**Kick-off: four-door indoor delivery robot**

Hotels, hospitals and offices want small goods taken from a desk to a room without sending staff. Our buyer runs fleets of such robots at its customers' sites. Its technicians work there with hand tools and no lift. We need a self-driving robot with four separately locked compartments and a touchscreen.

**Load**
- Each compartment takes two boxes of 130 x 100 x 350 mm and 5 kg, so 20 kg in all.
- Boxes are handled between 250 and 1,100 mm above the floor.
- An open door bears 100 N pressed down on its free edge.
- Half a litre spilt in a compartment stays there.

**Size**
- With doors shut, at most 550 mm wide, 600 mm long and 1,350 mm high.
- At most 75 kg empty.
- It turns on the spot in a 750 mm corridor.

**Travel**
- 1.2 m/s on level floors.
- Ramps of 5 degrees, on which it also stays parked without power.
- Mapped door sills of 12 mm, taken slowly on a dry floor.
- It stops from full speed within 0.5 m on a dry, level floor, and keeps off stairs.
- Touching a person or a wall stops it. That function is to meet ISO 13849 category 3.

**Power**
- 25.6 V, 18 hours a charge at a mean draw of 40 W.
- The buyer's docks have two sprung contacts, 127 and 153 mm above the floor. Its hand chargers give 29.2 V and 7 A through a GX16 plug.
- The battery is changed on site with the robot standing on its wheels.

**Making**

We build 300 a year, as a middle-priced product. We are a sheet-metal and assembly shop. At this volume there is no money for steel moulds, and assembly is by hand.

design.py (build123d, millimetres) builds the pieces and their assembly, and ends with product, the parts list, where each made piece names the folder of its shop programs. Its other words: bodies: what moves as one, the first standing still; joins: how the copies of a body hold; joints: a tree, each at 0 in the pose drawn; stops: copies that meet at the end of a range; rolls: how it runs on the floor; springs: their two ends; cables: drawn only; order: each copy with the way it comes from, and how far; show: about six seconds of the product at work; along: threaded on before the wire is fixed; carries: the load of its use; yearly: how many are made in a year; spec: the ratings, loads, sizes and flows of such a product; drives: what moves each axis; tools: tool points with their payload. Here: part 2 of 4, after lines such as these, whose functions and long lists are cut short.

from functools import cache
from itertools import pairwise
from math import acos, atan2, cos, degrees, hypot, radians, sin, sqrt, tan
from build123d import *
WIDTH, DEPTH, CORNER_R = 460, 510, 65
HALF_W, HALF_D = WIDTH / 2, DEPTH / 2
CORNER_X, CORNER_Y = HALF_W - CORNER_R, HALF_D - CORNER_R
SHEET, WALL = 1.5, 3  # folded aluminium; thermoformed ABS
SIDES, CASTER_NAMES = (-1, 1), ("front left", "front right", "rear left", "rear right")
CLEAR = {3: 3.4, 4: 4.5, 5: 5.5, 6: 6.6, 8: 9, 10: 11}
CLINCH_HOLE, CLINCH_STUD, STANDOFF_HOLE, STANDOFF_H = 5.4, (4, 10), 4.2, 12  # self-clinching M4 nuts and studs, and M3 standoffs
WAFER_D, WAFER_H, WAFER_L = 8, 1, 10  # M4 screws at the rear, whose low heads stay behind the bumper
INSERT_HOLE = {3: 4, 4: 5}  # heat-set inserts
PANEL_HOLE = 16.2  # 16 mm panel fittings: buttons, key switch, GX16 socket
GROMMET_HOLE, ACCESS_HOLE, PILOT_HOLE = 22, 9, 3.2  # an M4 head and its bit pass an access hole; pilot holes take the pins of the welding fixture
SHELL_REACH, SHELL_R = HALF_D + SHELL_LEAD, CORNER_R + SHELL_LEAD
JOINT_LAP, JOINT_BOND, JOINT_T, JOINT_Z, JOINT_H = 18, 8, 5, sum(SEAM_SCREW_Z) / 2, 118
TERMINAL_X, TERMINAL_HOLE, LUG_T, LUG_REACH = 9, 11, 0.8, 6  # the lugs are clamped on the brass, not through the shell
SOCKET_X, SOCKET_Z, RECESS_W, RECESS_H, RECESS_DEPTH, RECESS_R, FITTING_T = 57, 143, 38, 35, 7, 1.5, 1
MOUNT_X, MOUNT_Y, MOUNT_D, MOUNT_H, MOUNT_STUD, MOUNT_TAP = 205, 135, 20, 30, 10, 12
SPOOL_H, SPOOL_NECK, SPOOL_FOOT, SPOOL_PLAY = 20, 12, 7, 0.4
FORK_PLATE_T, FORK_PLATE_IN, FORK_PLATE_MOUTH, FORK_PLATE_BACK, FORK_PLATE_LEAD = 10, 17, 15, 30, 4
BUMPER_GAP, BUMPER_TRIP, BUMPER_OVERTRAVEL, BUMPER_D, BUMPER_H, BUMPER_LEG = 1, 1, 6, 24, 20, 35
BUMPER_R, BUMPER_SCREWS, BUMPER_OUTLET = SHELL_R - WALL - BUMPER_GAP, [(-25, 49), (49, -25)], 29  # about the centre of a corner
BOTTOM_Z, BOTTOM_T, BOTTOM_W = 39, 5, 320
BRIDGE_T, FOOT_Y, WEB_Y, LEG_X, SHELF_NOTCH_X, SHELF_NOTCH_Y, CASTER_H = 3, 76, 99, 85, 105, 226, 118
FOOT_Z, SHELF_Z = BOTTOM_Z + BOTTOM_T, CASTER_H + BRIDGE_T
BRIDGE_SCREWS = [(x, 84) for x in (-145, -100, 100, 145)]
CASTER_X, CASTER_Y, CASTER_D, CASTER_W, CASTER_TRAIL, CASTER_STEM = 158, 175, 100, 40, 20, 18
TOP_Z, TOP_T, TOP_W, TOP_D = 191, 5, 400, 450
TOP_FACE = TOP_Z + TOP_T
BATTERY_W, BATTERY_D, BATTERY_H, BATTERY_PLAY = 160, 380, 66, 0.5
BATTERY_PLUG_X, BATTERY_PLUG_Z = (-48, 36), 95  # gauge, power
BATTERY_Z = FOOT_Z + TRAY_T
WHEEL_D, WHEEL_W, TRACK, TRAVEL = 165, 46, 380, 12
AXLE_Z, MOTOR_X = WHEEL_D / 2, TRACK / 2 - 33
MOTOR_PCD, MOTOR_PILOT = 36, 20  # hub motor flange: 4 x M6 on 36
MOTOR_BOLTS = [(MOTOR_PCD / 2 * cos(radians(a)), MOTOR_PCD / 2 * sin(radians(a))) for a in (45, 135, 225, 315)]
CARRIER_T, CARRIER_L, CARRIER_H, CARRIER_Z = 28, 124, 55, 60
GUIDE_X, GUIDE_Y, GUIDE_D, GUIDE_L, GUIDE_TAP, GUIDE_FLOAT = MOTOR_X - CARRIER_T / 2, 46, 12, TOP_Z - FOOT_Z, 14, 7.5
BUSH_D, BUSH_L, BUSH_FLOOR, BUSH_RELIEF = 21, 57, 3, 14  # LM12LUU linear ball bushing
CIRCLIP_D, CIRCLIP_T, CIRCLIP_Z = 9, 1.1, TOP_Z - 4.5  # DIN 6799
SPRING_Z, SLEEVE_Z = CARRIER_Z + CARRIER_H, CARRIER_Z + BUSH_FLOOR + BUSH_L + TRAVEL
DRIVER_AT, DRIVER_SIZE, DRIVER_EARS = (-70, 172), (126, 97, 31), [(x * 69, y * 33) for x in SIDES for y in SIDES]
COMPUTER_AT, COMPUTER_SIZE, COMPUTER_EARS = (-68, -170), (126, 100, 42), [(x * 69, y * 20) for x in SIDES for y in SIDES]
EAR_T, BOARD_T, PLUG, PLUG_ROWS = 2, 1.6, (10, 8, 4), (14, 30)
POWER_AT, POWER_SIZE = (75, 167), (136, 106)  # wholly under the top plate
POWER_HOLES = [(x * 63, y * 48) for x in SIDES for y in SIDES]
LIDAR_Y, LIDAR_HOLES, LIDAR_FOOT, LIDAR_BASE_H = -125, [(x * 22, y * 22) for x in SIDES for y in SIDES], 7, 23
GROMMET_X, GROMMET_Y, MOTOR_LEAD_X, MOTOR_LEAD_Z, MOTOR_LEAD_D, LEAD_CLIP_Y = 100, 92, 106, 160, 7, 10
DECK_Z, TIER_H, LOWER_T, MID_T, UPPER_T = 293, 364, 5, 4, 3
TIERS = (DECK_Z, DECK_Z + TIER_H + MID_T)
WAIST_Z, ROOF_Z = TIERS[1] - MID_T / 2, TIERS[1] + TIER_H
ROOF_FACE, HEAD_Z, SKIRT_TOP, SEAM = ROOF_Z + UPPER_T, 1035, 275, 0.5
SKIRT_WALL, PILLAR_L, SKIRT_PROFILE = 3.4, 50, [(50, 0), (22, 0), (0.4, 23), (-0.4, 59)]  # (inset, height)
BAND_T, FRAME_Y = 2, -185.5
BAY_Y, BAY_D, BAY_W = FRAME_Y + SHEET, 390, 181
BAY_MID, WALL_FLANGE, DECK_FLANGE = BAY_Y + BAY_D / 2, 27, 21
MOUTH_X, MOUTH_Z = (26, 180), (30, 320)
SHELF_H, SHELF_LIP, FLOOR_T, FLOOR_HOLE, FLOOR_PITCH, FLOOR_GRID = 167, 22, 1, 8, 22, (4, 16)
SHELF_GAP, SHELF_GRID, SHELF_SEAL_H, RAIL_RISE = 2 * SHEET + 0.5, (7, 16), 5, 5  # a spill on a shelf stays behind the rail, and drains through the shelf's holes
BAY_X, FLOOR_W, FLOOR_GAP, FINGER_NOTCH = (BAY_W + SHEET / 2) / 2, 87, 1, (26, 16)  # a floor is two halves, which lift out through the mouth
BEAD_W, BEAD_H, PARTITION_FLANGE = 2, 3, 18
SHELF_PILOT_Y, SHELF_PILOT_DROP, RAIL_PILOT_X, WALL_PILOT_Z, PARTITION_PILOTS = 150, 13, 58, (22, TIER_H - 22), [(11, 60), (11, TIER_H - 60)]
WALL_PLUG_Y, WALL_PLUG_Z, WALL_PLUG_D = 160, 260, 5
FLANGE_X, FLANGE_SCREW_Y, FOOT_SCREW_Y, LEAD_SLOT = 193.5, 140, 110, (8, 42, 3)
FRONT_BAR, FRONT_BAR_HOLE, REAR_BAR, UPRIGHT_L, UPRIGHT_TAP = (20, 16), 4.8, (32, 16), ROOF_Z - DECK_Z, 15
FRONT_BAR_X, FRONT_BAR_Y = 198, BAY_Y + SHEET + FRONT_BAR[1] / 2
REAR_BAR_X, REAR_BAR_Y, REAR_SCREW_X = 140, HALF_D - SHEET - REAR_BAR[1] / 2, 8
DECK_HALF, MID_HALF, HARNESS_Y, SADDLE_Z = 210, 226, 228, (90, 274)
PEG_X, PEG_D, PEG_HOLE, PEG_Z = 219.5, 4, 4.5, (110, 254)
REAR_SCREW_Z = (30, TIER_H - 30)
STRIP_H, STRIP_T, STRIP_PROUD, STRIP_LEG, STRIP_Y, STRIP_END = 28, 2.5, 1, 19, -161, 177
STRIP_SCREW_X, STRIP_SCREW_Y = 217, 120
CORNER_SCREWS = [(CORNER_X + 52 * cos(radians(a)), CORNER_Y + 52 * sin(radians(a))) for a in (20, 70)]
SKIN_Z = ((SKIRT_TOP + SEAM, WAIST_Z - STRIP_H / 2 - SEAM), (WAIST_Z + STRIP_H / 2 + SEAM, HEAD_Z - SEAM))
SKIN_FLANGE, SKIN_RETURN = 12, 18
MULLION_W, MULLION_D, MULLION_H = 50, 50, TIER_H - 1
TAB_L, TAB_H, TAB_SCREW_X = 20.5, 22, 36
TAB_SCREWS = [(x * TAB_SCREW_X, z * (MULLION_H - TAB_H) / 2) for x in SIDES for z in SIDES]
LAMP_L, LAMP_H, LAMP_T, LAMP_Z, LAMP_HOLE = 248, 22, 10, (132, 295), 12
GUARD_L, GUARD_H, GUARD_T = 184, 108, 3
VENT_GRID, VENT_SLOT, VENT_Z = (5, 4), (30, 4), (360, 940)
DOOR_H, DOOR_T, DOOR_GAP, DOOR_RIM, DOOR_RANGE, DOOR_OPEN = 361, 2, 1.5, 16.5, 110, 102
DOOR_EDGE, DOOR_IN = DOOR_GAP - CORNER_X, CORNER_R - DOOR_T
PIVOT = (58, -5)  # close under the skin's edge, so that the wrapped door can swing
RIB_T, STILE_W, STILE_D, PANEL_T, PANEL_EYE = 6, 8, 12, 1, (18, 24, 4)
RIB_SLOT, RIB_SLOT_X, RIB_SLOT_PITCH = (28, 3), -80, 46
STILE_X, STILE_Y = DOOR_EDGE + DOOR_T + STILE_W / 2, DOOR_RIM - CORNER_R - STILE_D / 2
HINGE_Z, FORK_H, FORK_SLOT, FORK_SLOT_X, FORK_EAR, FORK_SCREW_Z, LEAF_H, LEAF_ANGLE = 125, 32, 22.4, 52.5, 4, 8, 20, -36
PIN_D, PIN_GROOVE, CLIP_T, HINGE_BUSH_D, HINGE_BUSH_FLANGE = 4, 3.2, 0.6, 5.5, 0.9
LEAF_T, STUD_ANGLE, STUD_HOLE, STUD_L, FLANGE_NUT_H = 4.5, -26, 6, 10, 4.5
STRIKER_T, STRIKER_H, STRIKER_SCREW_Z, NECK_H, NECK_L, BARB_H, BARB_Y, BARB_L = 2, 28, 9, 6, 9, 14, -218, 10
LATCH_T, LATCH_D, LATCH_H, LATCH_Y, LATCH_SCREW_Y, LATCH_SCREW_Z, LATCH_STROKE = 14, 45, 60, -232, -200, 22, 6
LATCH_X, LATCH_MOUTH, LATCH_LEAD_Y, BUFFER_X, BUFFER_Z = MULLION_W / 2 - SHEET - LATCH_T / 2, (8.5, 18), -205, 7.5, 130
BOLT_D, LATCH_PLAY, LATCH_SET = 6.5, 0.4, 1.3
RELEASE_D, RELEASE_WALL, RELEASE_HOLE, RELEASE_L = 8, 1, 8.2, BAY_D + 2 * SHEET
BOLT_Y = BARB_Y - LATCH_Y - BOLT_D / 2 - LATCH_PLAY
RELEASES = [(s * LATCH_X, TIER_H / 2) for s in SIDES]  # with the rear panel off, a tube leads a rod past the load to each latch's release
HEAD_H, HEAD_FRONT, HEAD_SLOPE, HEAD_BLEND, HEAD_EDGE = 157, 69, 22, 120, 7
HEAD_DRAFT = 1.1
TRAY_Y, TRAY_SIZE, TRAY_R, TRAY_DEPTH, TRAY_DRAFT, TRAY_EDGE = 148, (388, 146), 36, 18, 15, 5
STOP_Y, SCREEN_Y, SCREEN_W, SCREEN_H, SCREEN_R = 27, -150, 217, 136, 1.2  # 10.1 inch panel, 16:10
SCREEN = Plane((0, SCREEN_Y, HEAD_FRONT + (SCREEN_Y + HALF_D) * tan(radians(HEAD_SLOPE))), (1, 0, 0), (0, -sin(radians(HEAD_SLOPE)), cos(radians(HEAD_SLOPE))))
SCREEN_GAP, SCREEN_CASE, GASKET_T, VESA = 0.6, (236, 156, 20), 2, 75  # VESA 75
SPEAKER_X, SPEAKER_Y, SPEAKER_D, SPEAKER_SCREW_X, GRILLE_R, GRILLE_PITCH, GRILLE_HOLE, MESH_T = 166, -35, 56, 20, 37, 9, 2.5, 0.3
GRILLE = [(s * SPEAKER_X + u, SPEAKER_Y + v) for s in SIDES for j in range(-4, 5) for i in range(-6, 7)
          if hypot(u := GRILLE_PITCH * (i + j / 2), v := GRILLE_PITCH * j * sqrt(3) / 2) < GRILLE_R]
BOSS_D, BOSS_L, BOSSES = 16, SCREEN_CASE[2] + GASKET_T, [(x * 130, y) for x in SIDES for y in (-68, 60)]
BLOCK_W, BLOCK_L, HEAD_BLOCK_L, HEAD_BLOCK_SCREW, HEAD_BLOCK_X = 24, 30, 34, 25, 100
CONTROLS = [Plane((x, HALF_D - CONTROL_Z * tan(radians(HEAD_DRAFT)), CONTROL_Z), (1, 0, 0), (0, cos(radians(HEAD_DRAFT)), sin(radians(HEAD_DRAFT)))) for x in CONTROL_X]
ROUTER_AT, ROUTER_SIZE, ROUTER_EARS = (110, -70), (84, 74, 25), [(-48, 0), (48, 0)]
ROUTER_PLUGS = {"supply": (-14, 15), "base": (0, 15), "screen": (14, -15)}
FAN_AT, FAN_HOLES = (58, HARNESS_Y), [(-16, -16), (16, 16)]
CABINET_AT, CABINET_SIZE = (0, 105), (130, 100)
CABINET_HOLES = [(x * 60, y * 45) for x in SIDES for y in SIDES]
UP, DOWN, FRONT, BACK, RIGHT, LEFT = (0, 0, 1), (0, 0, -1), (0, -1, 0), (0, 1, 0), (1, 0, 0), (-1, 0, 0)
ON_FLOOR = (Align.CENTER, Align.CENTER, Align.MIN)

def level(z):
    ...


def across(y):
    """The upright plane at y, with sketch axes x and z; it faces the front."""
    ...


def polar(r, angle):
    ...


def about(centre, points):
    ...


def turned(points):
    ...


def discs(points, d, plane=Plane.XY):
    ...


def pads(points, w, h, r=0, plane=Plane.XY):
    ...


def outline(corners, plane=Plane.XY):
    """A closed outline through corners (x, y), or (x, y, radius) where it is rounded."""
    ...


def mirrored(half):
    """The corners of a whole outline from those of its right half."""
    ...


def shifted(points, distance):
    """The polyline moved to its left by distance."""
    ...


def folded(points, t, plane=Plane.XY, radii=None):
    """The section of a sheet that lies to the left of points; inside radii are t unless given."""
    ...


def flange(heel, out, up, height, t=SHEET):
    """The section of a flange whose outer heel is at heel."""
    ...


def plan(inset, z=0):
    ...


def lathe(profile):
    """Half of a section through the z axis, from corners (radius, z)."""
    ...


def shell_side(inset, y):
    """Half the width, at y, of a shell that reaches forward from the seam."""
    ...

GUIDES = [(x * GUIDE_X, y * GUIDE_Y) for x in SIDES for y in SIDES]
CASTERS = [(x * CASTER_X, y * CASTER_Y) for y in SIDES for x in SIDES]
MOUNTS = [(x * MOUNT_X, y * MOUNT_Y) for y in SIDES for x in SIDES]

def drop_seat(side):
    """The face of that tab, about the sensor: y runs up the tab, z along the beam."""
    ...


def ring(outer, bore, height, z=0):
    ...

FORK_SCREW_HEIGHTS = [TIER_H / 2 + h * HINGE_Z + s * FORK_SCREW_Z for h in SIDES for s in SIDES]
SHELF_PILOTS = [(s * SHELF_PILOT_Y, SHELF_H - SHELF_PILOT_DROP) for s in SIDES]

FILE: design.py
def make_bay_wall():
    """The right wall, with its inner face at x = 0; turned about, the left one."""
    with BuildPart() as part:
        extrude(pads([(0, TIER_H / 2)], BAY_D - 4 * SHEET, TIER_H - 4 * SHEET, 0, Plane.YZ), SHEET)
        for s in SIDES:
            extrude(flange((0, s * BAY_D / 2, TIER_H / 2), (0, s, 0), RIGHT, WALL_FLANGE), TIER_H / 2 - 2 * SHEET, both=True)
            extrude(flange((0, 0, TIER_H / 2 * (1 + s)), (0, 0, s), RIGHT, DECK_FLANGE), BAY_D / 2 - 2 * SHEET, both=True)
            for y in SIDES:
                extrude(pads([(DECK_FLANGE, y * BAY_D / 2)], 2 * DECK_FLANGE - 4 * SHEET, 2 * FRONT_BAR[1] + 10, 0, level(TIER_H / 2 * (1 + s))), SHEET + 0.5, both=True, mode=Mode.SUBTRACT)
        nuts, feet = ([(FLANGE_X - BAY_W, s * y) for s in SIDES] for y in (FLANGE_SCREW_Y, FOOT_SCREW_Y))
        extrude(discs(feet, CLEAR[4]), SHEET, mode=Mode.SUBTRACT)
        extrude(discs(nuts, ACCESS_HOLE), SHEET, mode=Mode.SUBTRACT)
        extrude(discs(nuts, CLINCH_HOLE, level(TIER_H)), -SHEET, mode=Mode.SUBTRACT)
        extrude(discs(feet, ACCESS_HOLE, level(TIER_H)), -SHEET, mode=Mode.SUBTRACT)
        extrude(pads([(FLANGE_X - BAY_W + LEAD_SLOT[0] / 2, 0)], 2 * LEAD_SLOT[0] + 4, LEAD_SLOT[1] + 5, LEAD_SLOT[2]), TIER_H, mode=Mode.SUBTRACT)
        extrude(discs([(FRONT_BAR_X - BAY_W, z) for z in FORK_SCREW_HEIGHTS], ACCESS_HOLE, Plane.XZ), BAY_D, both=True, mode=Mode.SUBTRACT)
        extrude(discs([(FRONT_BAR_X - BAY_W, z) for z in WALL_PILOT_Z], PILOT_HOLE, Plane.XZ), BAY_D, both=True, mode=Mode.SUBTRACT)
        extrude(discs(SHELF_PILOTS, PILOT_HOLE, Plane.YZ), SHEET, mode=Mode.SUBTRACT)
        extrude(discs([(s * WALL_PLUG_Y, WALL_PLUG_Z) for s in SIDES], WALL_PLUG_D, Plane.YZ), SHEET, mode=Mode.SUBTRACT)
        extrude(discs([(0, z) for z in LAMP_Z], LAMP_HOLE, Plane.YZ), SHEET, mode=Mode.SUBTRACT)
    return part.part


def make_bay_back():
    with BuildPart() as part:
        extrude(pads([(0, TIER_H / 2)], 2 * (BAY_W + WALL_FLANGE), TIER_H - 1, 3, Plane.XZ), -SHEET)
        extrude(discs([(s * FRONT_BAR_X, z) for s in SIDES for z in FORK_SCREW_HEIGHTS], ACCESS_HOLE, Plane.XZ), -SHEET, mode=Mode.SUBTRACT)
        extrude(discs([(s * FRONT_BAR_X, z) for s in SIDES for z in WALL_PILOT_Z] + PARTITION_PILOTS, PILOT_HOLE, Plane.XZ), -SHEET, mode=Mode.SUBTRACT)
        extrude(discs(RELEASES, RELEASE_HOLE, Plane.XZ), -SHEET, mode=Mode.SUBTRACT)
    return part.part


def make_partition():
    section = [(PARTITION_FLANGE, BAY_D / 2), (-SHEET / 2, BAY_D / 2), (-SHEET / 2, -BAY_D / 2), (PARTITION_FLANGE, -BAY_D / 2)]
    with BuildPart() as part:
        extrude(folded(section, SHEET, level(0.5)), TIER_H - 1)
        extrude(pads(RELEASES[1:], RELEASE_D + 4, RELEASE_D + 4, 2, Plane.XZ), BAY_D, both=True, mode=Mode.SUBTRACT)
        extrude(discs(PARTITION_PILOTS, PILOT_HOLE, Plane.XZ), BAY_D, both=True, mode=Mode.SUBTRACT)
        extrude(discs(SHELF_PILOTS, PILOT_HOLE, Plane.YZ), SHEET, both=True, mode=Mode.SUBTRACT)
    return part.part


def make_shelf():
    """Its top is at z = 0; the side flanges are pinned and spot welded to partition and wall while the box is still open at both ends."""
    width, depth = BAY_W - SHEET / 2, BAY_D - 2 * SHELF_GAP
    with BuildPart() as part:
        extrude(pads([(0, 0)], width - 4 * SHEET, depth - 4 * SHEET), -SHEET)
        for s in SIDES:
            extrude(flange((s * width / 2, 0, 0), (s, 0, 0), DOWN, SHELF_LIP), depth / 2 - 2 * SHEET, both=True)
            extrude(flange((0, s * depth / 2, 0), (0, s, 0), DOWN, SHELF_LIP), width / 2 - 2 * SHEET, both=True)
        extrude(discs(about((0, -SHELF_H), SHELF_PILOTS), PILOT_HOLE, Plane.YZ), width, both=True, mode=Mode.SUBTRACT)
        extrude(discs([(s * (BAY_X - RAIL_PILOT_X), -SHELF_PILOT_DROP) for s in SIDES], PILOT_HOLE, Plane.XZ), depth, both=True, mode=Mode.SUBTRACT)
        with BuildSketch(level(0)):
            with GridLocations(FLOOR_PITCH, FLOOR_PITCH, *SHELF_GRID):
                Circle(FLOOR_HOLE / 2)
        extrude(amount=-SHEET, mode=Mode.SUBTRACT)
    return part.part


def make_bay_floor():
    half = FLOOR_W / 2
    with BuildPart() as part:
        extrude(folded([(half, 0), (half, MOUTH_Z[0]), (-half, MOUTH_Z[0]), (-half, 0)], FLOOR_T, Plane.XZ), BAY_D / 2 - 4, both=True)
        with BuildSketch(level(MOUTH_Z[0])):
            with GridLocations(FLOOR_PITCH, FLOOR_PITCH, *FLOOR_GRID):
                Circle(FLOOR_HOLE / 2)
        extrude(amount=-FLOOR_T, mode=Mode.SUBTRACT)
        extrude(pads([(0, s * (BAY_D / 2 - 4)) for s in SIDES], FINGER_NOTCH[0], 2 * FINGER_NOTCH[1], 10, level(MOUTH_Z[0])), -FLOOR_T, mode=Mode.SUBTRACT)
    return part.part


def make_release_tube():
    return ring(RELEASE_D, RELEASE_D - 2 * RELEASE_WALL, RELEASE_L)


def make_bay_seal():
    """Seals a bay to its deck, so that a spill stays under the floor behind the sill; its runs up the four corners, and the sealant on fasteners and in pin holes, are left off"""
    x, y, step = (BAY_W - SHEET / 2) / 2, BAY_D / 2, PARTITION_FLANGE - BAY_X
    with BuildPart() as part:
        for inset, mode in ((0, Mode.ADD), (BEAD_W, Mode.SUBTRACT)):
            half = [(x - inset, y - inset), (step + inset, y - inset), (step + inset, y - SHEET - inset), (inset - x, y - SHEET - inset, SHEET)]
            extrude(outline(half + [(u, -v, *r) for u, v, *r in reversed(half)]), BEAD_H, mode=mode)
    return part.part


def make_shelf_seal():
    """Fills the gap between the right shelf and its rail, across the mouth and into the corner at the wall; upside down, the left one."""
    x, y, start, notch = (BAY_W - SHEET / 2) / 2, BAY_D / 2, PARTITION_FLANGE + 1 - BAY_X, 2 * SHEET
    with BuildPart() as part:
        extrude(outline([(start, -y), (x, -y), (x, SHELF_GAP + notch - y), (x - notch, SHELF_GAP + notch - y), (x - notch, SHELF_GAP - y), (start, SHELF_GAP - y)]), SHELF_SEAL_H / 2, both=True)
    return part.part


def make_mullion():
    """Parts the bays in front of the face frame, and comes off with its two latches; slots set how hard each door lies on its buffers."""
    half, slot_x = MULLION_W / 2, LATCH_X - 2.25
    with BuildPart() as part:
        extrude(folded([(-half, -2 * SHEET), (-half, -MULLION_D), (half, -MULLION_D), (half, -2 * SHEET)], SHEET), MULLION_H / 2, both=True)
        for x, z in TAB_SCREWS:
            side = x / TAB_SCREW_X
            extrude(flange((side * (half - SHEET), 0, z), BACK, (side, 0, 0), TAB_L), TAB_H / 2, both=True)
        extrude(discs(TAB_SCREWS, CLEAR[5], Plane.XZ), SHEET, mode=Mode.SUBTRACT)
        extrude(pads([(s * slot_x, 0) for s in SIDES], *LATCH_MOUTH, 1.5, across(-MULLION_D)), -SHEET, mode=Mode.SUBTRACT)
        with BuildSketch(Plane.YZ):
            with Locations(*[(LATCH_SCREW_Y - FRAME_Y, s * LATCH_SCREW_Z) for s in SIDES]):
                SlotCenterToCenter(2 * LATCH_SET, CLEAR[3])
        extrude(amount=half, both=True, mode=Mode.SUBTRACT)
    return part.part


def make_wall_guard():
    with BuildPart() as part:
        extrude(pads([(0, 0)], GUARD_L, GUARD_H, 3), GUARD_T)
    return part.part


STRIP_SECTION = [(0, -STRIP_H / 2), (0, STRIP_H / 2), (-STRIP_T, STRIP_H / 2), (-STRIP_T, MID_T / 2 + STRIP_T), (-STRIP_LEG, MID_T / 2 + STRIP_T),
                 (-STRIP_LEG, MID_T / 2), (-STRIP_T, MID_T / 2), (-STRIP_T, -STRIP_H / 2)]
STRIP_X = HALF_W + STRIP_PROUD
STRIP_L, CAP_L = STRIP_END - STRIP_Y - SEAM, STRIP_Y - BAY_Y - SEAM


def strip(length, screws):
    with BuildPart() as part:
        extrude(outline(STRIP_SECTION, Plane.XZ), length / 2, both=True)
        extrude(discs([(STRIP_SCREW_X - STRIP_X, y) for y in screws], CLEAR[4]), STRIP_H, mode=Mode.SUBTRACT)
    return part.part


def make_waist_strip():
    return strip(STRIP_L, [s * STRIP_SCREW_Y for s in SIDES])


def make_waist_cap():
    return strip(CAP_L, [0])


def make_waist_corner():
    """The right rear corner, about its centre; upside down, the left one."""
    radius = CORNER_R + STRIP_PROUD
    with BuildPart() as part:
        revolve(outline([(radius + x, z) for x, z in STRIP_SECTION], Plane.XZ), Axis.Z, 90)
        extrude(outline([(radius + x, z) for x, z in STRIP_SECTION], Plane.XZ), CORNER_Y - STRIP_END - SEAM / 2, dir=FRONT)
        extrude(pads([(radius - STRIP_T / 2, 0)], STRIP_T, STRIP_H, 0, Plane.YZ), REAR_BAR_X + SEAM - CORNER_X)
        extrude(discs([(x - CORNER_X, y - CORNER_Y) for x, y in CORNER_SCREWS], CLEAR[4]), STRIP_H, mode=Mode.SUBTRACT)
    return part.part


def skin(side, tier):
    """Slides forward onto two pegs of the face frame, and is screwed to the rear upright."""
    (z0, z1), floor = SKIN_Z[tier], TIERS[tier]
    height, heel = z1 - z0, 2 * SHEET
    start, end = BAY_Y + heel, CORNER_Y - 8
    with BuildPart() as part:
        extrude(folded([(HALF_W, start), (HALF_W, HALF_D), (REAR_BAR_X + SEAM, HALF_D)], SHEET, radii=[CORNER_R - SHEET]), height)
        for z, way in ((0, DOWN), (height, UP)):
            extrude(pads([((start + end) / 2, z)], end - start, 2 * heel, 0, Plane.YZ.offset(HALF_W)), -SHEET, mode=Mode.SUBTRACT)
            extrude(pads([(end + 0.75, z)], SHEET, 2 * heel + 2 * SHEET, 0, Plane.YZ.offset(HALF_W)), -SHEET, mode=Mode.SUBTRACT)  # bend relief
            extrude(flange((HALF_W, (start + end) / 2, z), way, LEFT, SKIN_FLANGE), (end - start) / 2, both=True)
        extrude(flange((HALF_W, BAY_Y, height / 2), FRONT, LEFT, SKIN_RETURN), height / 2 - heel, both=True)
        extrude(discs([(PEG_X, floor + z - z0) for z in PEG_Z], PEG_HOLE, across(BAY_Y)), -SHEET, mode=Mode.SUBTRACT)
        extrude(discs([(REAR_BAR_X + REAR_SCREW_X, floor + z - z0) for z in REAR_SCREW_Z], CLEAR[5], across(HALF_D)), SHEET, mode=Mode.SUBTRACT)
        if side < 0:
            mirror(about=Plane.YZ, mode=Mode.REPLACE)
    return part.part


def make_lower_left_skin():
    return skin(-1, 0)


def make_lower_right_skin():
    return skin(1, 0)


def make_upper_left_skin():
    return skin(-1, 1)


def make_upper_right_skin():
    return skin(1, 1)


PANEL_SCREWS = [(s * (REAR_BAR_X - REAR_SCREW_X), z + h) for z in TIERS for h in REAR_SCREW_Z for s in SIDES]


def make_rear_panel():
    z0, z1 = SKIN_Z[0][0], SKIN_Z[1][1]
    with BuildPart() as part:
        extrude(pads([(0, (z0 + z1) / 2)], 2 * (REAR_BAR_X - SEAM), z1 - z0, 1, Plane.XZ), SHEET)
        extrude(discs(PANEL_SCREWS, CLEAR[5], Plane.XZ), SHEET, mode=Mode.SUBTRACT)
        with BuildSketch(Plane.XZ):
            with Locations(*[(0, z) for z in VENT_Z]):
                with GridLocations(VENT_SLOT[0] + 8, 3 * VENT_SLOT[1], *VENT_GRID):
                    SlotOverall(*VENT_SLOT)
        extrude(amount=SHEET, mode=Mode.SUBTRACT)
    return part.part


# ---------------------------------------------------------------- doors: the right one; upside down, the left one
def make_door_skin():
    section = [(DOOR_EDGE, DOOR_RIM - CORNER_R), (DOOR_EDGE, -CORNER_R), (CORNER_R, -CORNER_R), (CORNER_R, 0)]
    with BuildPart() as part:
        extrude(folded(section, DOOR_T, radii=[DOOR_T, DOOR_IN]), DOOR_H / 2, both=True)
    return part.part


def make_door_rib():
    inner, edge = CORNER_R - DOOR_RIM, DOOR_EDGE + DOOR_T
    with BuildPart() as part:
        with BuildSketch():
            with BuildLine():
                Polyline((0, -inner), (edge, -inner), (edge, 2.5 - DOOR_IN), (edge + 2.5, -DOOR_IN), (0, -DOOR_IN))
                RadiusArc((0, -DOOR_IN), polar(DOOR_IN, -3), -DOOR_IN)
                Line(polar(DOOR_IN, -3), polar(inner, -14))
                RadiusArc(polar(inner, -14), (0, -inner), inner)
            make_face()
            with Locations((RIB_SLOT_X, -DOOR_IN)), GridLocations(RIB_SLOT_PITCH, 0, 3, 1):
                RectangleRounded(RIB_SLOT[0], 2 * RIB_SLOT[1], 2, mode=Mode.SUBTRACT)
        extrude(amount=RIB_T / 2, both=True)
    return part.part


STILE_L = DOOR_H - 2 * RIB_T


def make_door_stile():
    with BuildPart() as part:
        Box(STILE_W, STILE_D, STILE_L)
        extrude(discs([(0, s * STRIKER_SCREW_Z) for s in SIDES], 3, Plane.YZ), STILE_W, both=True, mode=Mode.SUBTRACT)
    return part.part


def make_door_panel():
    with BuildPart() as part:
        extrude(folded([(DOOR_EDGE + 5, -DOOR_IN), (DOOR_IN, -DOOR_IN), (DOOR_IN, 0)], PANEL_T, radii=[DOOR_IN - PANEL_T]), STILE_L / 2 - SEAM, both=True)
        extrude(outline([(0, 0), polar(90, -2), (90, 1)]), DOOR_H, both=True, mode=Mode.SUBTRACT)
        extrude(discs([(DOOR_EDGE + PANEL_EYE[0], s * (DOOR_H / 2 - PANEL_EYE[1])) for s in SIDES], PANEL_EYE[2], across(-DOOR_IN)), -PANEL_T, mode=Mode.SUBTRACT)
        for s in SIDES:
            for angle, height in ((LEAF_ANGLE - 6, LEAF_H + 2), (-12, FORK_H + 6)):  # round the leaf, and the fork's ears
                extrude(outline([(0, 0), polar(90, angle), (90, 0)], level(s * HINGE_Z)), height / 2, both=True, mode=Mode.SUBTRACT)
    return part.part


def hinge_leaf_section():
    """Its flat takes the nut of a stud on the skin, which keeps the bond from peeling."""
    angle, knuckle = degrees(atan2(PIVOT[1], PIVOT[0])), DOOR_IN - hypot(*PIVOT)
    flat = about(polar(DOOR_IN - LEAF_T, STUD_ANGLE), [polar(along, STUD_ANGLE + 90) for along in (-10.5, 6)])
    with BuildSketch() as sketch:
        with BuildLine():
            RadiusArc(polar(DOOR_IN, angle), polar(DOOR_IN, LEAF_ANGLE), DOOR_IN)
            Polyline(polar(DOOR_IN, LEAF_ANGLE), *flat, polar(DOOR_IN - 2 * knuckle, angle))
            ThreePointArc(polar(DOOR_IN - 2 * knuckle, angle), about(PIVOT, [polar(knuckle, angle + 90)])[0], polar(DOOR_IN, angle))
        make_face()
    return sketch.sketch


STUD = Plane(polar(DOOR_IN, STUD_ANGLE), UP, polar(-1, STUD_ANGLE))


def make_hinge_leaf():
    with BuildPart() as part:
        extrude(hinge_leaf_section(), LEAF_H / 2, both=True)
        extrude(discs([PIVOT], HINGE_BUSH_D), LEAF_H, both=True, mode=Mode.SUBTRACT)
        extrude(discs([(0, 0)], STUD_HOLE, STUD), LEAF_T, mode=Mode.SUBTRACT)
    return part.part


FORK_BACK, FORK_SCREW_X = FRAME_Y + CORNER_Y, FRONT_BAR_X - CORNER_X


def hinge_fork_section():
    """The slanted face is the stop: the door's edge lies on it when fully open."""
    pivot, normal, along, root = Vector(*PIVOT), Vector(*polar(1, DOOR_RANGE + 90)), Vector(*polar(1, DOOR_RANGE)), 1.5
    stop, front, end = pivot - normal * PIVOT[1], PIVOT[1] - FORK_EAR, FORK_SCREW_X - 8
    foot = stop + along * sqrt((FORK_EAR + root) ** 2 - (PIVOT[1] + root) ** 2)
    neck = pivot + (foot - normal * root - pivot).normalized() * FORK_EAR
    with BuildSketch() as sketch:
        with BuildLine():
            Polyline((PIVOT[0], front), (end, front), (end, FORK_BACK), stop + along * ((FORK_BACK - stop.Y) / along.Y), foot)
            RadiusArc(foot, neck, -root)
            ThreePointArc(neck, (PIVOT[0] + FORK_EAR, PIVOT[1]), (PIVOT[0], front))
        make_face()
    return sketch.sketch


def make_hinge_fork():
    with BuildPart() as part:
        extrude(hinge_fork_section(), FORK_H / 2, both=True)
        extrude(pads([(FORK_SLOT_X + 10, 0)], 20, FORK_SLOT, 0, Plane.XZ), 20, both=True, mode=Mode.SUBTRACT)
        extrude(discs([PIVOT], PIN_D), FORK_H, both=True, mode=Mode.SUBTRACT)
        extrude(discs([(FORK_SCREW_X, s * FORK_SCREW_Z) for s in SIDES], 4, Plane.XZ), 20, both=True, mode=Mode.SUBTRACT)
    return part.part


def make_striker():
    """Barbed on both edges, so that it serves left and right; the ramp lifts the bolt."""
    barb = BARB_Y + CORNER_Y - STILE_Y
    half = [(STRIKER_H / 2, -STILE_D / 2, 2), (STRIKER_H / 2, STILE_D / 2, 2), (BARB_H / 2, STILE_D / 2, 2), (BARB_H / 2, barb - NECK_L - 4), (NECK_H / 2, barb - NECK_L, 1),
            (NECK_H / 2, barb, 0.3), (BARB_H / 2, barb), (BARB_H / 2, barb + 1), (2, barb + BARB_L, 1)]
    with BuildPart() as part:
        extrude(outline(mirrored(half)), STRIKER_T)
        extrude(discs([(s * STRIKER_SCREW_Z, 0) for s in SIDES], CLEAR[3]), STRIKER_T, mode=Mode.SUBTRACT)
    return part.part


# ---------------------------------------------------------------- head
@cache
def head_form(wall):
    """The solid inside the head's outer face (wall 0) or inner face; it runs on below the trim."""
    below, slope = 20, tan(radians(HEAD_SLOPE))
    ridge = shifted([(300, HEAD_H), ((HEAD_H - HEAD_FRONT) / slope - HALF_D, HEAD_H), (-300, HEAD_FRONT - (300 - HALF_D) * slope)], wall)
    grown = wall * tan(radians(45 - TRAY_DRAFT / 2))
    with BuildPart() as part:
        extrude(plan(wall - below * tan(radians(HEAD_DRAFT)), -below), HEAD_H + 2 * below, taper=HEAD_DRAFT)
        extrude(outline([ridge[0], (*ridge[1], HEAD_BLEND - wall), ridge[2], (-300, 300), (300, 300)], Plane.YZ), WIDTH, both=True, mode=Mode.SUBTRACT)
        roof = [f for f in part.faces() if f.normal_at().Z > 0.5]
        fillet([e for e in part.edges() if sum(e in f.edges() for f in roof) == 1], HEAD_EDGE - wall)
        extrude(pads([(0, TRAY_Y)], TRAY_SIZE[0] + 2 * grown, TRAY_SIZE[1] + 2 * grown, TRAY_R + grown, level(HEAD_H - wall)), TRAY_DEPTH, dir=DOWN, taper=TRAY_DRAFT, mode=Mode.SUBTRACT)
        for z, radius in ((HEAD_H - wall, TRAY_EDGE - wall), (HEAD_H - wall - TRAY_DEPTH, TRAY_EDGE + wall)):
            near = [e for e in part.edges() if abs(e.center().X) < TRAY_SIZE[0] / 2 + 5 and abs(e.center().Y - TRAY_Y) < TRAY_SIZE[1] / 2 + 5]
            fillet([e for e in near if abs(e.center().Z - z) < 0.01], radius)
    return part.part


WINDOW = (SCREEN_W + 2 * SCREEN_GAP, SCREEN_H + 2 * SCREEN_GAP, SCREEN_R + SCREEN_GAP)


def make_head_shell():
    with BuildPart() as part:
        add(head_form(0))
        add(head_form(WALL), mode=Mode.SUBTRACT)
        split(bisect_by=Plane.XY, keep=Keep.TOP)
        extrude(pads([(0, 0)], *WINDOW, SCREEN), WALL + 1, both=True, mode=Mode.SUBTRACT)
        extrude(discs(GRILLE, GRILLE_HOLE, SCREEN), WALL + 1, both=True, mode=Mode.SUBTRACT)
        extrude(discs([(0, STOP_Y)], PANEL_HOLE, level(HEAD_H)), WALL + 1, both=True, mode=Mode.SUBTRACT)
        for plane in CONTROLS:
            extrude(discs([(0, 0)], PANEL_HOLE, plane), WALL + 1, both=True, mode=Mode.SUBTRACT)
    return part.part


def make_head_block():
    """Bonded to the head's wall by its end at y = 0, which is cut to the wall's draft."""
    lean = BLOCK_W / 2 * tan(radians(HEAD_DRAFT))
    with BuildPart() as part:
        extrude(outline([(lean, -BLOCK_W / 2), (-lean, BLOCK_W / 2), (-HEAD_BLOCK_L, BLOCK_W / 2), (-HEAD_BLOCK_L, -BLOCK_W / 2)], Plane.YZ), BLOCK_L / 2, both=True)
        extrude(discs([(0, -HEAD_BLOCK_SCREW)], INSERT_HOLE[4]), BLOCK_W, both=True, mode=Mode.SUBTRACT)
    return part.part


def make_screen_boss():
    return ring(BOSS_D, INSERT_HOLE[4], BOSS_L)


VESA_HOLES = [(x * VESA / 2, y * VESA / 2) for x in SIDES for y in SIDES]
SPEAKER_SCREWS = [(x * SPEAKER_X + s * SPEAKER_SCREW_X, SPEAKER_Y) for x in SIDES for s in SIDES]


def make_screen_bracket():
    with BuildPart() as part:
        extrude(outline(mirrored([(198, -78, 20), (198, 0, 10), (140, 72, 10)])), -SHEET)
        extrude(discs(VESA_HOLES, CLEAR[4]), -SHEET, mode=Mode.SUBTRACT)
        extrude(discs(BOSSES, CLEAR[5]), -SHEET, mode=Mode.SUBTRACT)
        extrude(discs(SPEAKER_SCREWS, CLEAR[3]), -SHEET, mode=Mode.SUBTRACT)
        extrude(discs([(s * SPEAKER_X, SPEAKER_Y) for s in SIDES], 16), -SHEET, mode=Mode.SUBTRACT)
        extrude(pads([(s * 82, 0) for s in SIDES], 56, 100, 10), -SHEET, mode=Mode.SUBTRACT)
    return part.part


def make_screen_gasket():
    with BuildPart() as part:
        extrude(pads([(0, 0)], *SCREEN_CASE[:2], 4), GASKET_T + 1)
        extrude(pads([(0, 0)], WINDOW[0] + 2, WINDOW[1] + 2, 2), GASKET_T + 1, mode=Mode.SUBTRACT)
    return part.part


def board(size, holes):
    with BuildPart() as part:
        extrude(pads([(0, 0)], *size, 3), BOARD_T)
        extrude(discs(holes, 3.2), BOARD_T, mode=Mode.SUBTRACT)
    return part.part


def make_power_board():
    return board(POWER_SIZE, POWER_HOLES)


def make_cabinet_board():
    return board(CABINET_SIZE, CABINET_HOLES)

# ---------------------------------------------------------------- bought units
HUB_STACK, HUB_TEETH, HUB_MAGNETS, HUB_BEARINGS, HUB_RIM, HUB_WEB, HUB_DISCS, HUB_DISC_T = (22, 44), 27, 30, (11, 43), 63, 26, (43.2, 45.6), 1.2  # z runs outward from the flange
HUB_IRON_D, HUB_MAGNET_D = 119, 112  # a steel ring, cast into the drum, carries the magnets and closes their flux


def make_hub_stator():
    with BuildPart() as part:
        revolve(lathe([(4, -3), (MOTOR_PILOT / 2 - 0.02, -3), (MOTOR_PILOT / 2 - 0.02, 0), (24, 0), (24, 9), (7.5, 9), (7.5, 20), (10, 20), (10, HUB_STACK[0]), (41, HUB_STACK[0]),
                       (41, HUB_STACK[1]), (36, HUB_STACK[1]), (36, HUB_WEB), (10, HUB_WEB), (10, 43), (7.5, 43), (7.5, 51.5), (0, 51.5), (0, 26), (4, 26)]), Axis.Z)
        with BuildSketch(level(HUB_STACK[0])):
            with PolarLocations(0, HUB_TEETH):
                Polygon((40, -2.5), (50, -2.5), (50, -4.8), (51.8, -4.8), (52, 0), (51.8, 4.8), (50, 4.8), (50, 2.5), (40, 2.5), align=None)
        extrude(amount=HUB_STACK[1] - HUB_STACK[0])
        extrude(discs(MOTOR_BOLTS, 6), 9, mode=Mode.SUBTRACT)
    return part.part


def make_hub_winding():
    middle, stack = sum(HUB_STACK) / 2, HUB_STACK[1] - HUB_STACK[0]
    with BuildPart() as coil:
        extrude(pads([(0, middle)], 9.2, stack + 8, 4, Plane.YZ.offset(41.5)), 8.2)
        extrude(pads([(0, middle)], 5, stack, 0, Plane.YZ.offset(41.5)), 8.2, mode=Mode.SUBTRACT)
    with BuildPart() as part:
        add(ring(92, 86, 2.5, HUB_STACK[0] - 5.5))
        with PolarLocations(0, HUB_TEETH):
            add(coil.part)
    return part.part


def make_hub_brake():
    """Coil, armature and plates, inside the stator; without current its springs clamp the two discs, which turn with the drum."""
    with BuildPart() as part:
        revolve(lathe([(10, HUB_WEB), (35.5, HUB_WEB), (35.5, 48.5), (20, 48.5), (20, 42), (10, 42)]), Axis.Z)
        for z in HUB_DISCS:
            add(ring(67, 38, HUB_DISC_T + 0.2, z - 0.1), mode=Mode.SUBTRACT)
    return part.part


def make_hub_back_iron():
    return ring(HUB_IRON_D, HUB_MAGNET_D, HUB_STACK[1] - HUB_STACK[0], HUB_STACK[0])


def make_hub_drum():
    with BuildPart() as part:
        revolve(lathe([(56, 13), (HUB_RIM, 13), (HUB_RIM, 55), (22, 55), (20, 56), (0, 56), (0, 53), (13.5, 53), (13.5, 52), (16, 52), (16, 43), (19, 43), (19, 51.5), (56, 51.5)]), Axis.Z)
        with BuildSketch(level(49)):
            with PolarLocations(37.5, 8):
                Rectangle(38, 3)
        extrude(amount=3)
        add(make_hub_back_iron(), mode=Mode.SUBTRACT)
    return part.part


def make_hub_magnets():
    with BuildPart() as part:
        add(ring(HUB_MAGNET_D, 105.2, HUB_STACK[1] - HUB_STACK[0], HUB_STACK[0]))
        with BuildSketch(level(HUB_STACK[0])):
            with PolarLocations(53, HUB_MAGNETS):
                Rectangle(4, 0.8)
        extrude(amount=HUB_STACK[1] - HUB_STACK[0], mode=Mode.SUBTRACT)
    return part.part


def make_hub_cover():
    with BuildPart() as part:
        revolve(lathe([(13.5, 10), (HUB_RIM, 10), (HUB_RIM, 13), (56, 13), (56, 15), (53, 15), (53, 13), (19, 13), (19, 20), (16, 20), (16, 11), (13.5, 11)]), Axis.Z)
        extrude(discs([polar(59.5, 60 * k) for k in range(6)], 6, level(10)), -2)
    return part.part


def make_tyre():
    r, z0, z1 = WHEEL_D / 2, 10, 10 + WHEEL_W
    tread = [p for z in (z0 + 14, z1 - 16) for p in ((r, z), (r - 2, z), (r - 2, z + 2), (r, z + 2))]
    with BuildPart() as part:
        revolve(lathe([(HUB_RIM, z0), (r, z0, 8), *tread, (r, z1, 8), (HUB_RIM, z1)]), Axis.Z)
    return part.part


CASTER_NECK, CASTER_RACE, CASTER_WEB = CASTER_D + 2, CASTER_H - 5, 11


def make_caster_stem():
    with BuildPart() as part:
        revolve(lathe([(0, CASTER_NECK + 1), (6, CASTER_NECK + 1), (6, CASTER_RACE), (18, CASTER_RACE), (18, CASTER_H), (5, CASTER_H), (5, CASTER_H + CASTER_STEM), (0, CASTER_H + CASTER_STEM)]), Axis.Z)
    return part.part


def make_caster_body():
    r = CASTER_D / 2
    with BuildPart() as part:
        revolve(lathe([(0, CASTER_NECK), (19, CASTER_NECK, 1), (21, CASTER_RACE), (6.05, CASTER_RACE), (6.05, CASTER_NECK + 0.8), (0, CASTER_NECK + 0.8)]), Axis.Z)
        extrude(outline([(-16, CASTER_NECK + 0.5), (-14, r + 25, 10), (CASTER_TRAIL - 4, r - 18, 10), (CASTER_TRAIL + 26, r - 4, 10), (CASTER_TRAIL + 16, CASTER_D - 8, 10), (17, CASTER_NECK + 0.5)], Plane.YZ),
                CASTER_WEB / 2, both=True)
        extrude(discs([(CASTER_TRAIL, r)], 8.1, Plane.YZ), CASTER_WEB, both=True, mode=Mode.SUBTRACT)
    return part.part


def make_caster_wheel():
    r, inner, outer = CASTER_D / 2, CASTER_WEB / 2 + 0.2, CASTER_W / 2
    half = [(4, inner), (r, inner, 2), (r, outer, 4), (r - 9, outer), (r - 11, outer - 4), (11, outer - 4), (10, outer - 1), (0, outer - 1)]
    with BuildPart() as part:
        revolve(lathe([(x, -z, *rest) for x, z, *rest in reversed(half)] + half), Axis.Z)
    return part.part


def socket_face(size, side):
    """The top of a case (side 0), its front (-1) or its back (1), and how far a socket stands out of it."""
    return (across(side * size[1] / 2), -side * PLUG[2]) if side else (level(size[2]), PLUG[2])


def cased(size, ears, plugs, side=0, fins=0):
    """A boxed unit on a foot with mounting ears, and its keyed sockets."""
    (w, d, h), (face, proud) = size, socket_face(size, side)
    with BuildPart() as part:
        extrude(pads([(0, 0)], w, d, 3), h)
        extrude(pads([(0, 0)], 2 * ears[-1][0] + 10, 2 * ears[-1][1] + 16, 2), EAR_T)
        extrude(discs(ears, CLEAR[3]), EAR_T, mode=Mode.SUBTRACT)
        if fins:
            with BuildSketch(level(h)):
                with GridLocations(w / (fins + 1), 0, fins, 1):
                    Rectangle(w / (fins + 1) / 2, d * 0.8)
            extrude(amount=-5, mode=Mode.SUBTRACT)
        extrude(pads(plugs.values(), *PLUG[:2], 1, face), proud)
        extrude(pads(about((0, PLUG[1] / 2), plugs.values()), 3, 2, 0, face), proud)
    return part.part


def make_router():
    with BuildPart() as part:
        add(cased(ROUTER_SIZE, ROUTER_EARS, ROUTER_PLUGS))
        for s in SIDES:
            add(Solid.make_cone(5, 3.5, 60, Plane((s * 32, 28, ROUTER_SIZE[2]))))
    return part.part


def make_battery():
    with BuildPart() as part:
        extrude(pads([(0, 0)], BATTERY_W, BATTERY_D, 6), BATTERY_H)
        fillet(part.edges().group_by(Axis.Z)[-1] + part.edges().group_by(Axis.Z)[0], 3)
        extrude(pads([(x, BATTERY_PLUG_Z - BATTERY_Z) for x in BATTERY_PLUG_X], 16, 10, 2, across(BATTERY_D / 2)), -PLUG[2])
    return part.part


def make_bumper():
    """A switching edge on its rail, about the centre of a corner; the play in the shelf's holes sets its gap to the shell."""
    back, nose = BUMPER_R - BUMPER_D, BUMPER_H / 2 - 1
    section = [(back, 0), (BUMPER_R, 0, nose), (BUMPER_R, BUMPER_H, nose), (back, BUMPER_H)]
    with BuildPart() as part:
        revolve(lathe(section), Axis.Z, 90)
        extrude(outline(section, Plane.XZ), BUMPER_LEG, dir=FRONT)
        extrude(outline(section, Plane.YZ), BUMPER_LEG, dir=LEFT)
        extrude(discs(BUMPER_SCREWS, 4), 9, mode=Mode.SUBTRACT)
    return part.part


def make_shell_mount():
    with BuildPart() as part:
        revolve(lathe([(0, -MOUNT_STUD), (3, -MOUNT_STUD), (3, 0), (MOUNT_D / 2, 0), (MOUNT_D / 2, MOUNT_H), (0, MOUNT_H)]), Axis.Z)
        extrude(discs([(0, 0)], 6, level(MOUNT_H)), -MOUNT_TAP, mode=Mode.SUBTRACT)
    return part.part


def make_lidar_base():
    with BuildPart() as part:
        extrude(pads([(0, 0)], 54, 54, 4), LIDAR_FOOT)
        extrude(discs([(0, 0)], 50), LIDAR_BASE_H)
        extrude(discs([(0, 0)], 10), LIDAR_BASE_H + 8)
        extrude(discs(LIDAR_HOLES, 3), LIDAR_FOOT, mode=Mode.SUBTRACT)
    return part.part


def make_lidar_head():
    with BuildPart() as part:
        revolve(lathe([(5.05, 0.2), (23, 0.2), (22, 13, 2), (0, 13), (0, 8.2), (5.05, 8.2)]), Axis.Z)
        extrude(discs([(s * 6, 7) for s in SIDES], 7, across(-19)), 6, mode=Mode.SUBTRACT)
    return part.part


def sensor(size, screw_x, eyes, eye_d, eye_y=0):
    """Its back is at z = 0 and it looks along z."""
    with BuildPart() as part:
        extrude(pads([(0, 0)], *size[:2], 3), size[2])
        extrude(discs([(x, eye_y) for x in eyes], eye_d, level(size[2])), -1, mode=Mode.SUBTRACT)
        extrude(discs([(s * screw_x, 0) for s in SIDES], 3), 6, mode=Mode.SUBTRACT)
    return part.part


def make_latch():
    """Its mouth is at y = 0; the bolt's guide lies above the slot for the striker."""
    with BuildPart() as part:
        extrude(pads([(LATCH_D / 2, 0)], LATCH_D, LATCH_H, 2, Plane.YZ), LATCH_T / 2, both=True)
        extrude(pads([(0, 0)], 2 * (BARB_Y + BARB_L + 2 - LATCH_Y), BARB_H + 2, 0, Plane.YZ), LATCH_T, both=True, mode=Mode.SUBTRACT)
        extrude(pads([(0, BOLT_Y)], 12.2, BOLT_D + 0.2), 16, mode=Mode.SUBTRACT)
        extrude(pads([(0, BOLT_Y)], 12.2, 9.2, 0, level(16)), 4 + LATCH_STROKE, mode=Mode.SUBTRACT)
        extrude(discs([(LATCH_SCREW_Y - LATCH_Y, s * LATCH_SCREW_Z) for s in SIDES], 3, Plane.YZ), LATCH_T, both=True, mode=Mode.SUBTRACT)
    return part.part


def make_latch_bolt():
    tip, front, back = NECK_H / 2 + 0.3, BOLT_Y - BOLT_D / 2, BOLT_Y + BOLT_D / 2
    with BuildPart() as part:
        extrude(outline([(back, tip), (back, 16), (front, 16), (front, tip + 3), (BOLT_Y + 2, tip)], Plane.YZ), 6, both=True)
        extrude(pads([(0, BOLT_Y)], 12, 9, 0, level(16)), 4)
    return part.part


def make_lamp():
    with BuildPart() as part:
        extrude(outline([(-LAMP_H / 2, 0), (LAMP_H / 2, 0), (LAMP_H / 2, LAMP_T, 3), (-LAMP_H / 2, LAMP_T, 3)], Plane.YZ), LAMP_L / 2, both=True)
    return part.part


def make_touchscreen():
    """Its glass is at z = -0.3."""
    with BuildPart() as part:
        extrude(pads([(0, 0)], SCREEN_W, SCREEN_H, SCREEN_R, level(-0.3)), -WALL - GASKET_T)
        extrude(pads([(0, 0)], *SCREEN_CASE[:2], 4, level(-WALL - GASKET_T)), -SCREEN_CASE[2])
        extrude(discs(VESA_HOLES, 4, level(-WALL - BOSS_L)), 8, mode=Mode.SUBTRACT)
    return part.part


def make_speaker():
    with BuildPart() as part:
        revolve(lathe([(0, 0), (SPEAKER_D / 2, 0), (SPEAKER_D / 2, 20), (24, 20), (8, 13), (0, 15)]), Axis.Z)
        extrude(discs([(s * SPEAKER_SCREW_X, 0) for s in SIDES], 3), 6, mode=Mode.SUBTRACT)
    return part.part


def make_fan():
    with BuildPart() as part:
        extrude(pads([(0, 0)], 40, 40, 3), 10)
        extrude(discs([(0, 0)], 38), 10, mode=Mode.SUBTRACT)
        extrude(discs([(0, 0)], 20, level(1)), 8)
        with BuildSketch(level(2)):
            with PolarLocations(14.3, 7):
                Rectangle(11, 1.5, rotation=20)
        extrude(amount=6)
        extrude(discs(FAN_HOLES, CLEAR[3]), 10, mode=Mode.SUBTRACT)
    return part.part


def fitting(head, reach):
    """A 16 mm panel fitting: the profile of its head above z = 0, and its threaded body below."""
    with BuildPart() as part:
        revolve(lathe([(0, -reach), (7, -reach), (7, -14), (8, -14), (8, 0), *head]), Axis.Z)
    return part.part


def make_stop_button():
    with BuildPart() as part:
        add(fitting([(11, 0), (11, 2), (14, 2), (14, 18, 2), (0, 18)], 42))
        extrude(discs([polar(16.4, 45 * k) for k in range(8)], 6, level(4)), 14, mode=Mode.SUBTRACT)
    return part.part


def make_socket_cap():
    """Hangs by its tether from a ring under the socket's flange."""
    with BuildPart() as part:
        add(ring(21, PANEL_HOLE, 1))
        extrude(outline([(-9, 0), (-11.5, 0), (-17, 7), (-26, 14), (-25, 16), (-15.5, 8.5), (-11, 2.5), (-11, 1), (-9, 1)], Plane.YZ), 1.5, both=True)
        with Locations((0, -34, RECESS_DEPTH)):
            Cylinder(10, 17, align=ON_FLOOR)
        fillet(part.edges().group_by(Axis.Z)[-1], 3)
    return part.part


def make_panel_nut():
    with BuildPart() as part:
        with BuildSketch():
            RegularPolygon(9.5, 6, major_radius=False)
            Circle(8, mode=Mode.SUBTRACT)
        extrude(amount=3)
    return part.part


def grommet(t):
    r = GROMMET_HOLE / 2
    with BuildPart() as part:
        revolve(lathe([(r - 2, -1.5), (r + 2, -1.5), (r + 2, 0), (r, 0), (r, t), (r + 2, t), (r + 2, t + 1.5), (r - 2, t + 1.5)]), Axis.Z)
    return part.part


def slot_grommet(t):
    w, length, r = LEAD_SLOT
    with BuildPart() as part:
        extrude(pads([(0, 0)], w, length, r), t)
        for z in (-1, t):
            extrude(pads([(0, 0)], w + 3, length + 3, r + 1.5, level(z)), 1)
        extrude(pads([(0, 0)], w - 2, length - 2, r - 1, level(-1)), t + 2, mode=Mode.SUBTRACT)
    return part.part


def make_lead_clip():
    """Its foot is at z = 0; a motor's lead passes along y."""
    reach = TOP_Z - MOTOR_LEAD_Z
    with BuildPart() as part:
        extrude(pads([(0, 0)], 20, 20, 2), 2)
        extrude(pads([(0, 0)], 4, 6), reach)
        extrude(discs([(0, reach)], MOTOR_LEAD_D + 4, Plane.XZ), 3, both=True)
        extrude(discs([(0, reach)], MOTOR_LEAD_D, Plane.XZ), 3, both=True, mode=Mode.SUBTRACT)
    return part.part


def make_cable_lug():
    with BuildPart() as part:
        extrude(discs([(0, 0)], 6.5), LUG_T)
        extrude(pads([(LUG_T + 1.6, 0)], 4, 3), LUG_T)
        extrude(pads([(4, 0)], LUG_T, 3), 6)
        extrude(discs([(LUG_REACH, 0)], 4.4, level(5)), 7)
        extrude(discs([(0, 0)], 3.2), LUG_T, mode=Mode.SUBTRACT)
        extrude(discs([(LUG_REACH, 0)], 3, level(6)), 6, mode=Mode.SUBTRACT)
    return part.part


def make_hinge_pin():
    """Its head bears at z = 0. Drawing both pins takes a door off."""
    r, groove, end = PIN_D / 2 - 0.01, -FORK_H - 0.3, -FORK_H - 2.5
    return turned_part([(0, end), (r - 0.4, end), (r, end + 0.4), (r, groove - CLIP_T - 0.05), (PIN_GROOVE / 2, groove - CLIP_T - 0.05), (PIN_GROOVE / 2, groove), (r, groove),
                        (r, 0), (3.25, 0), (3.25, 1.5), (0, 1.5)])


def e_clip(groove, outer, t):
    with BuildPart() as part:
        add(ring(outer, groove, t))
        extrude(pads([(outer / 2, 0)], outer, 0.85 * groove), t, mode=Mode.SUBTRACT)
    return part.part


def hex_nut(height):
    with BuildPart() as part:
        with BuildSketch():
            RegularPolygon(3.5, 6, major_radius=False)
        extrude(amount=height)
        Hole(2)
    return part.part


def make_flange_nut():
    with BuildPart() as part:
        add(hex_nut(FLANGE_NUT_H))
        add(ring(10, 4, 1))
    return part.part


def make_saddle():
    """Its foot is at z = 0; the harness is laid in through the gate, along y."""
    reach = HARNESS_Y - BAY_Y - BAY_D - SHEET
    with BuildPart() as part:
        extrude(pads([(0, 0)], 26, 20, 2), 2)
        extrude(pads([(0, reach / 2 + 3)], 22, reach + 6, 2, Plane.XZ), 3, both=True)
        extrude(pads([(0, reach)], 17.6, 6.6, 2, Plane.XZ), 3, both=True, mode=Mode.SUBTRACT)
        extrude(pads([(6, reach + 4)], 0.5, 6, 0, Plane.XZ), 3, both=True, mode=Mode.SUBTRACT)
    return part.part


def make_peg():
    seat = PEG_HOLE / 2 + 0.04
    return turned_part([(0, -0.3), (3, -0.3), (3, 0), (seat, 0), (seat, SHEET), (PEG_D / 2, SHEET), (PEG_D / 2, 7), (1, 10), (0, 10)])


def make_wall_plug():
    """Its head bears at z = 0; it shuts a hole by which the box hangs for coating."""
    r = WALL_PLUG_D / 2
    return turned_part([(0, -SHEET - 3), (r - 0.5, -SHEET - 3), (r + 0.3, -SHEET), (r, -SHEET), (r, 0), (r + 2, 0), (r + 1, 1.2), (0, 1.5)])


def make_pillar():
    with BuildPart() as part:
        with BuildSketch():
            RegularPolygon(3.5, 6, major_radius=False)
        extrude(amount=PILLAR_L)
        extrude(discs([(0, 0)], 4, level(PILLAR_L)), LOWER_T)
        extrude(discs([(0, 0)], 4), 10, mode=Mode.SUBTRACT)
    return part.part


def turned_part(profile):
    with BuildPart() as part:
        revolve(lathe(profile), Axis.Z)
    return part.part


def make_wafer_screw():
    with BuildPart() as part:
        revolve(lathe([(0, -WAFER_L), (1.6, -WAFER_L), (2, 0.4 - WAFER_L), (2, 0), (WAFER_D / 2, 0), (WAFER_D / 2, WAFER_H, 0.5), (0, WAFER_H)]), Axis.Z)
        with BuildSketch(level(WAFER_H)):
            RegularPolygon(1, 6, major_radius=False)
        extrude(amount=-2, mode=Mode.SUBTRACT)
    return part.part


@cache
def make_screw(standard, d, length):
    """ISO 4762 cap screw or ISO 7380 button head, with its hexagon socket."""
    if standard == 4762:
        r, h, key = {4: 3.5, 6: 5}[d], d, {4: 3, 6: 5}[d]
        head = [(r, 0), (r, 0.9 * h), (0.9 * r, h)]
    else:
        r, h, key = {3: 2.85, 4: 3.8, 5: 4.75, 6: 5.25, 8: 7}[d], 0.55 * d, {3: 2, 4: 2.5, 5: 3, 6: 4, 8: 5}[d]
        head = [(r, 0), (r, 0.15 * h), (0.8 * r, 0.62 * h), (0.42 * r, h)]
    with BuildPart() as part:
        revolve(lathe([(0, -length), (d / 2 - 0.4, -length), (d / 2, 0.4 - length), (d / 2, 0), *head, (0, h)]), Axis.Z)
        with BuildSketch(level(h)):
            RegularPolygon(key / 2, 6, major_radius=False)
        extrude(amount=-0.55 * h, mode=Mode.SUBTRACT)
    return part.part


# ---------------------------------------------------------------- places
def facing(point, way):
    """A place whose z axis points along way."""
    return Plane(point, z_dir=way).location


def on(points, z, way=UP):
    return [facing((x, y, z), way) for x, y in points]


def each(places, *locals):
    return [place * local for place in places for local in locals]


HALF_TURN, FLIP = Rot(0, 0, 180), Rot(0, 180, 0)
ENDS = [HALF_TURN, Location()]  # front, then rear; or left, then right
MOTORS = each(ENDS, Plane((MOTOR_X, 0, AXLE_Z), BACK, RIGHT).location)
JOINT_X = shell_side(WALL, 0)
JOINT_STRIPS = [Pos(s * JOINT_X, 0, JOINT_Z) * (FLIP if s < 0 else Location()) for s in SIDES]
SPOOL_Z = SHELF_Z + MOUNT_H
SHELL_BLOCKS = [Pos(x, y, SPOOL_Z + SPOOL_FOOT + FORK_PLATE_T / 2) * ENDS[y > 0] * (FLIP if x * y < 0 else Location()) for x, y in MOUNTS]
BUMPERS = [Pos(x * CORNER_X, y * CORNER_Y, SHELF_Z) * Rot(0, 0, degrees(atan2(y, x)) - 45) for y in SIDES for x in SIDES]
RECESS = Plane((SOCKET_X, RECESS_DEPTH - SHELL_REACH, SOCKET_Z), RIGHT, FRONT).location
SENSOR_BARS = each(ENDS, Pos(0, 0, TOP_FACE))
DROPS = [SENSOR_BARS[y > 0] * drop_seat(x * y).location for y in SIDES for x in SIDES]
BAYS = [(s, z) for z in TIERS for s in SIDES]  # lower left, lower right, upper left, upper right
BAY_NAMES = ["lower left", "lower right", "upper left", "upper right"]
OPENED = [0, 0, 0, DOOR_OPEN]
SHUT = [Pos(s * CORNER_X, -CORNER_Y, z + TIER_H / 2) * (FLIP if s < 0 else Location()) for s, z in BAYS]
DOORS = [place * Pos(*PIVOT) * Rot(0, 0, angle) * Pos(-PIVOT[0], -PIVOT[1]) for place, angle in zip(SHUT, OPENED)]
HINGES = [Pos(0, 0, s * HINGE_Z) for s in SIDES]
STRIKER = Plane((STILE_X + STILE_W / 2, STILE_Y, 0), DOWN, RIGHT).location
PINS = [Pos(s * (CORNER_X + PIVOT[0]), PIVOT[1] - CORNER_Y, z + TIER_H / 2 + h * HINGE_Z * s + FORK_H / 2) for s, z in BAYS for h in SIDES]
LATCHES = [Pos(s * LATCH_X, LATCH_Y, z + TIER_H / 2) for s, z in BAYS]
HEAD = Pos(0, 0, HEAD_Z)
SLOPE = HEAD * SCREEN.location
BRACKET = SLOPE * Pos(0, 0, -WALL - BOSS_L)
POWER_Z, CABINET_Z = CASTER_H + STANDOFF_H, ROOF_Z + STANDOFF_H
RIGHT_CORNER = Pos(CORNER_X, CORNER_Y, WAIST_Z)
WAIST_CORNERS = [Pos(-CORNER_X, CORNER_Y, WAIST_Z) * FLIP, RIGHT_CORNER]
STRIP_TOP = MID_T / 2 + STRIP_T
HEAD_CONTROLS = [HEAD * plane.location for plane in CONTROLS]

AT = {
    "Bottom plate": [Pos(0, 0, BOTTOM_Z)],
    "Caster bridge": ENDS,
    "Bridge screw, thread lock": on(turned(BRIDGE_SCREWS) + BRIDGE_SCREWS, FOOT_Z + BRIDGE_T),
    "Caster stem": [Pos(x, y, 0) for x, y in CASTERS],
    "Caster body": [Pos(x, y, 0) for x, y in CASTERS],
    "Caster wheel": [facing((x, y + CASTER_TRAIL, CASTER_D / 2), RIGHT) for x, y in CASTERS],
    "Chassis post": [Pos(x, y, SHELF_Z) for x, y in CASTERS],
    "Guide post": on(GUIDES, FOOT_Z),
    "Guide screw, thread lock": on(GUIDES, BOTTOM_Z, DOWN) + on(GUIDES, TOP_FACE),
    "Stop ring": on(GUIDES, FOOT_Z),
    "Wheel carrier": each(ENDS, Pos(GUIDE_X, 0, CARRIER_Z)),
    "Guide bush": on(GUIDES, CARRIER_Z + BUSH_FLOOR),
    "Spring": on(GUIDES, SPRING_Z),
    "Stop sleeve": on(GUIDES, SLEEVE_Z),
    "Guide clip": [Pos(x, y, CIRCLIP_Z) * ENDS[x < 0] for x, y in GUIDES],
    **dict.fromkeys(("Hub motor stator", "Hub motor winding", "Hub motor brake", "Hub motor drum", "Hub motor back iron", "Hub motor magnets", "Hub motor cover", "Tyre"), MOTORS),
    "Hub motor brake disc": each(MOTORS, *[Pos(0, 0, z) for z in HUB_DISCS]),
    **dict.fromkeys(("Hub bearing inner ring", "Hub bearing outer ring"), each(MOTORS, *[Pos(0, 0, z) for z in HUB_BEARINGS])),
    "Motor screw, thread lock": each(MOTORS, *on(MOTOR_BOLTS, -CARRIER_T, DOWN)),
    "Servo driver": [Pos(*DRIVER_AT, SHELF_Z)],
    "Navigation computer": [Pos(*COMPUTER_AT, SHELF_Z)],
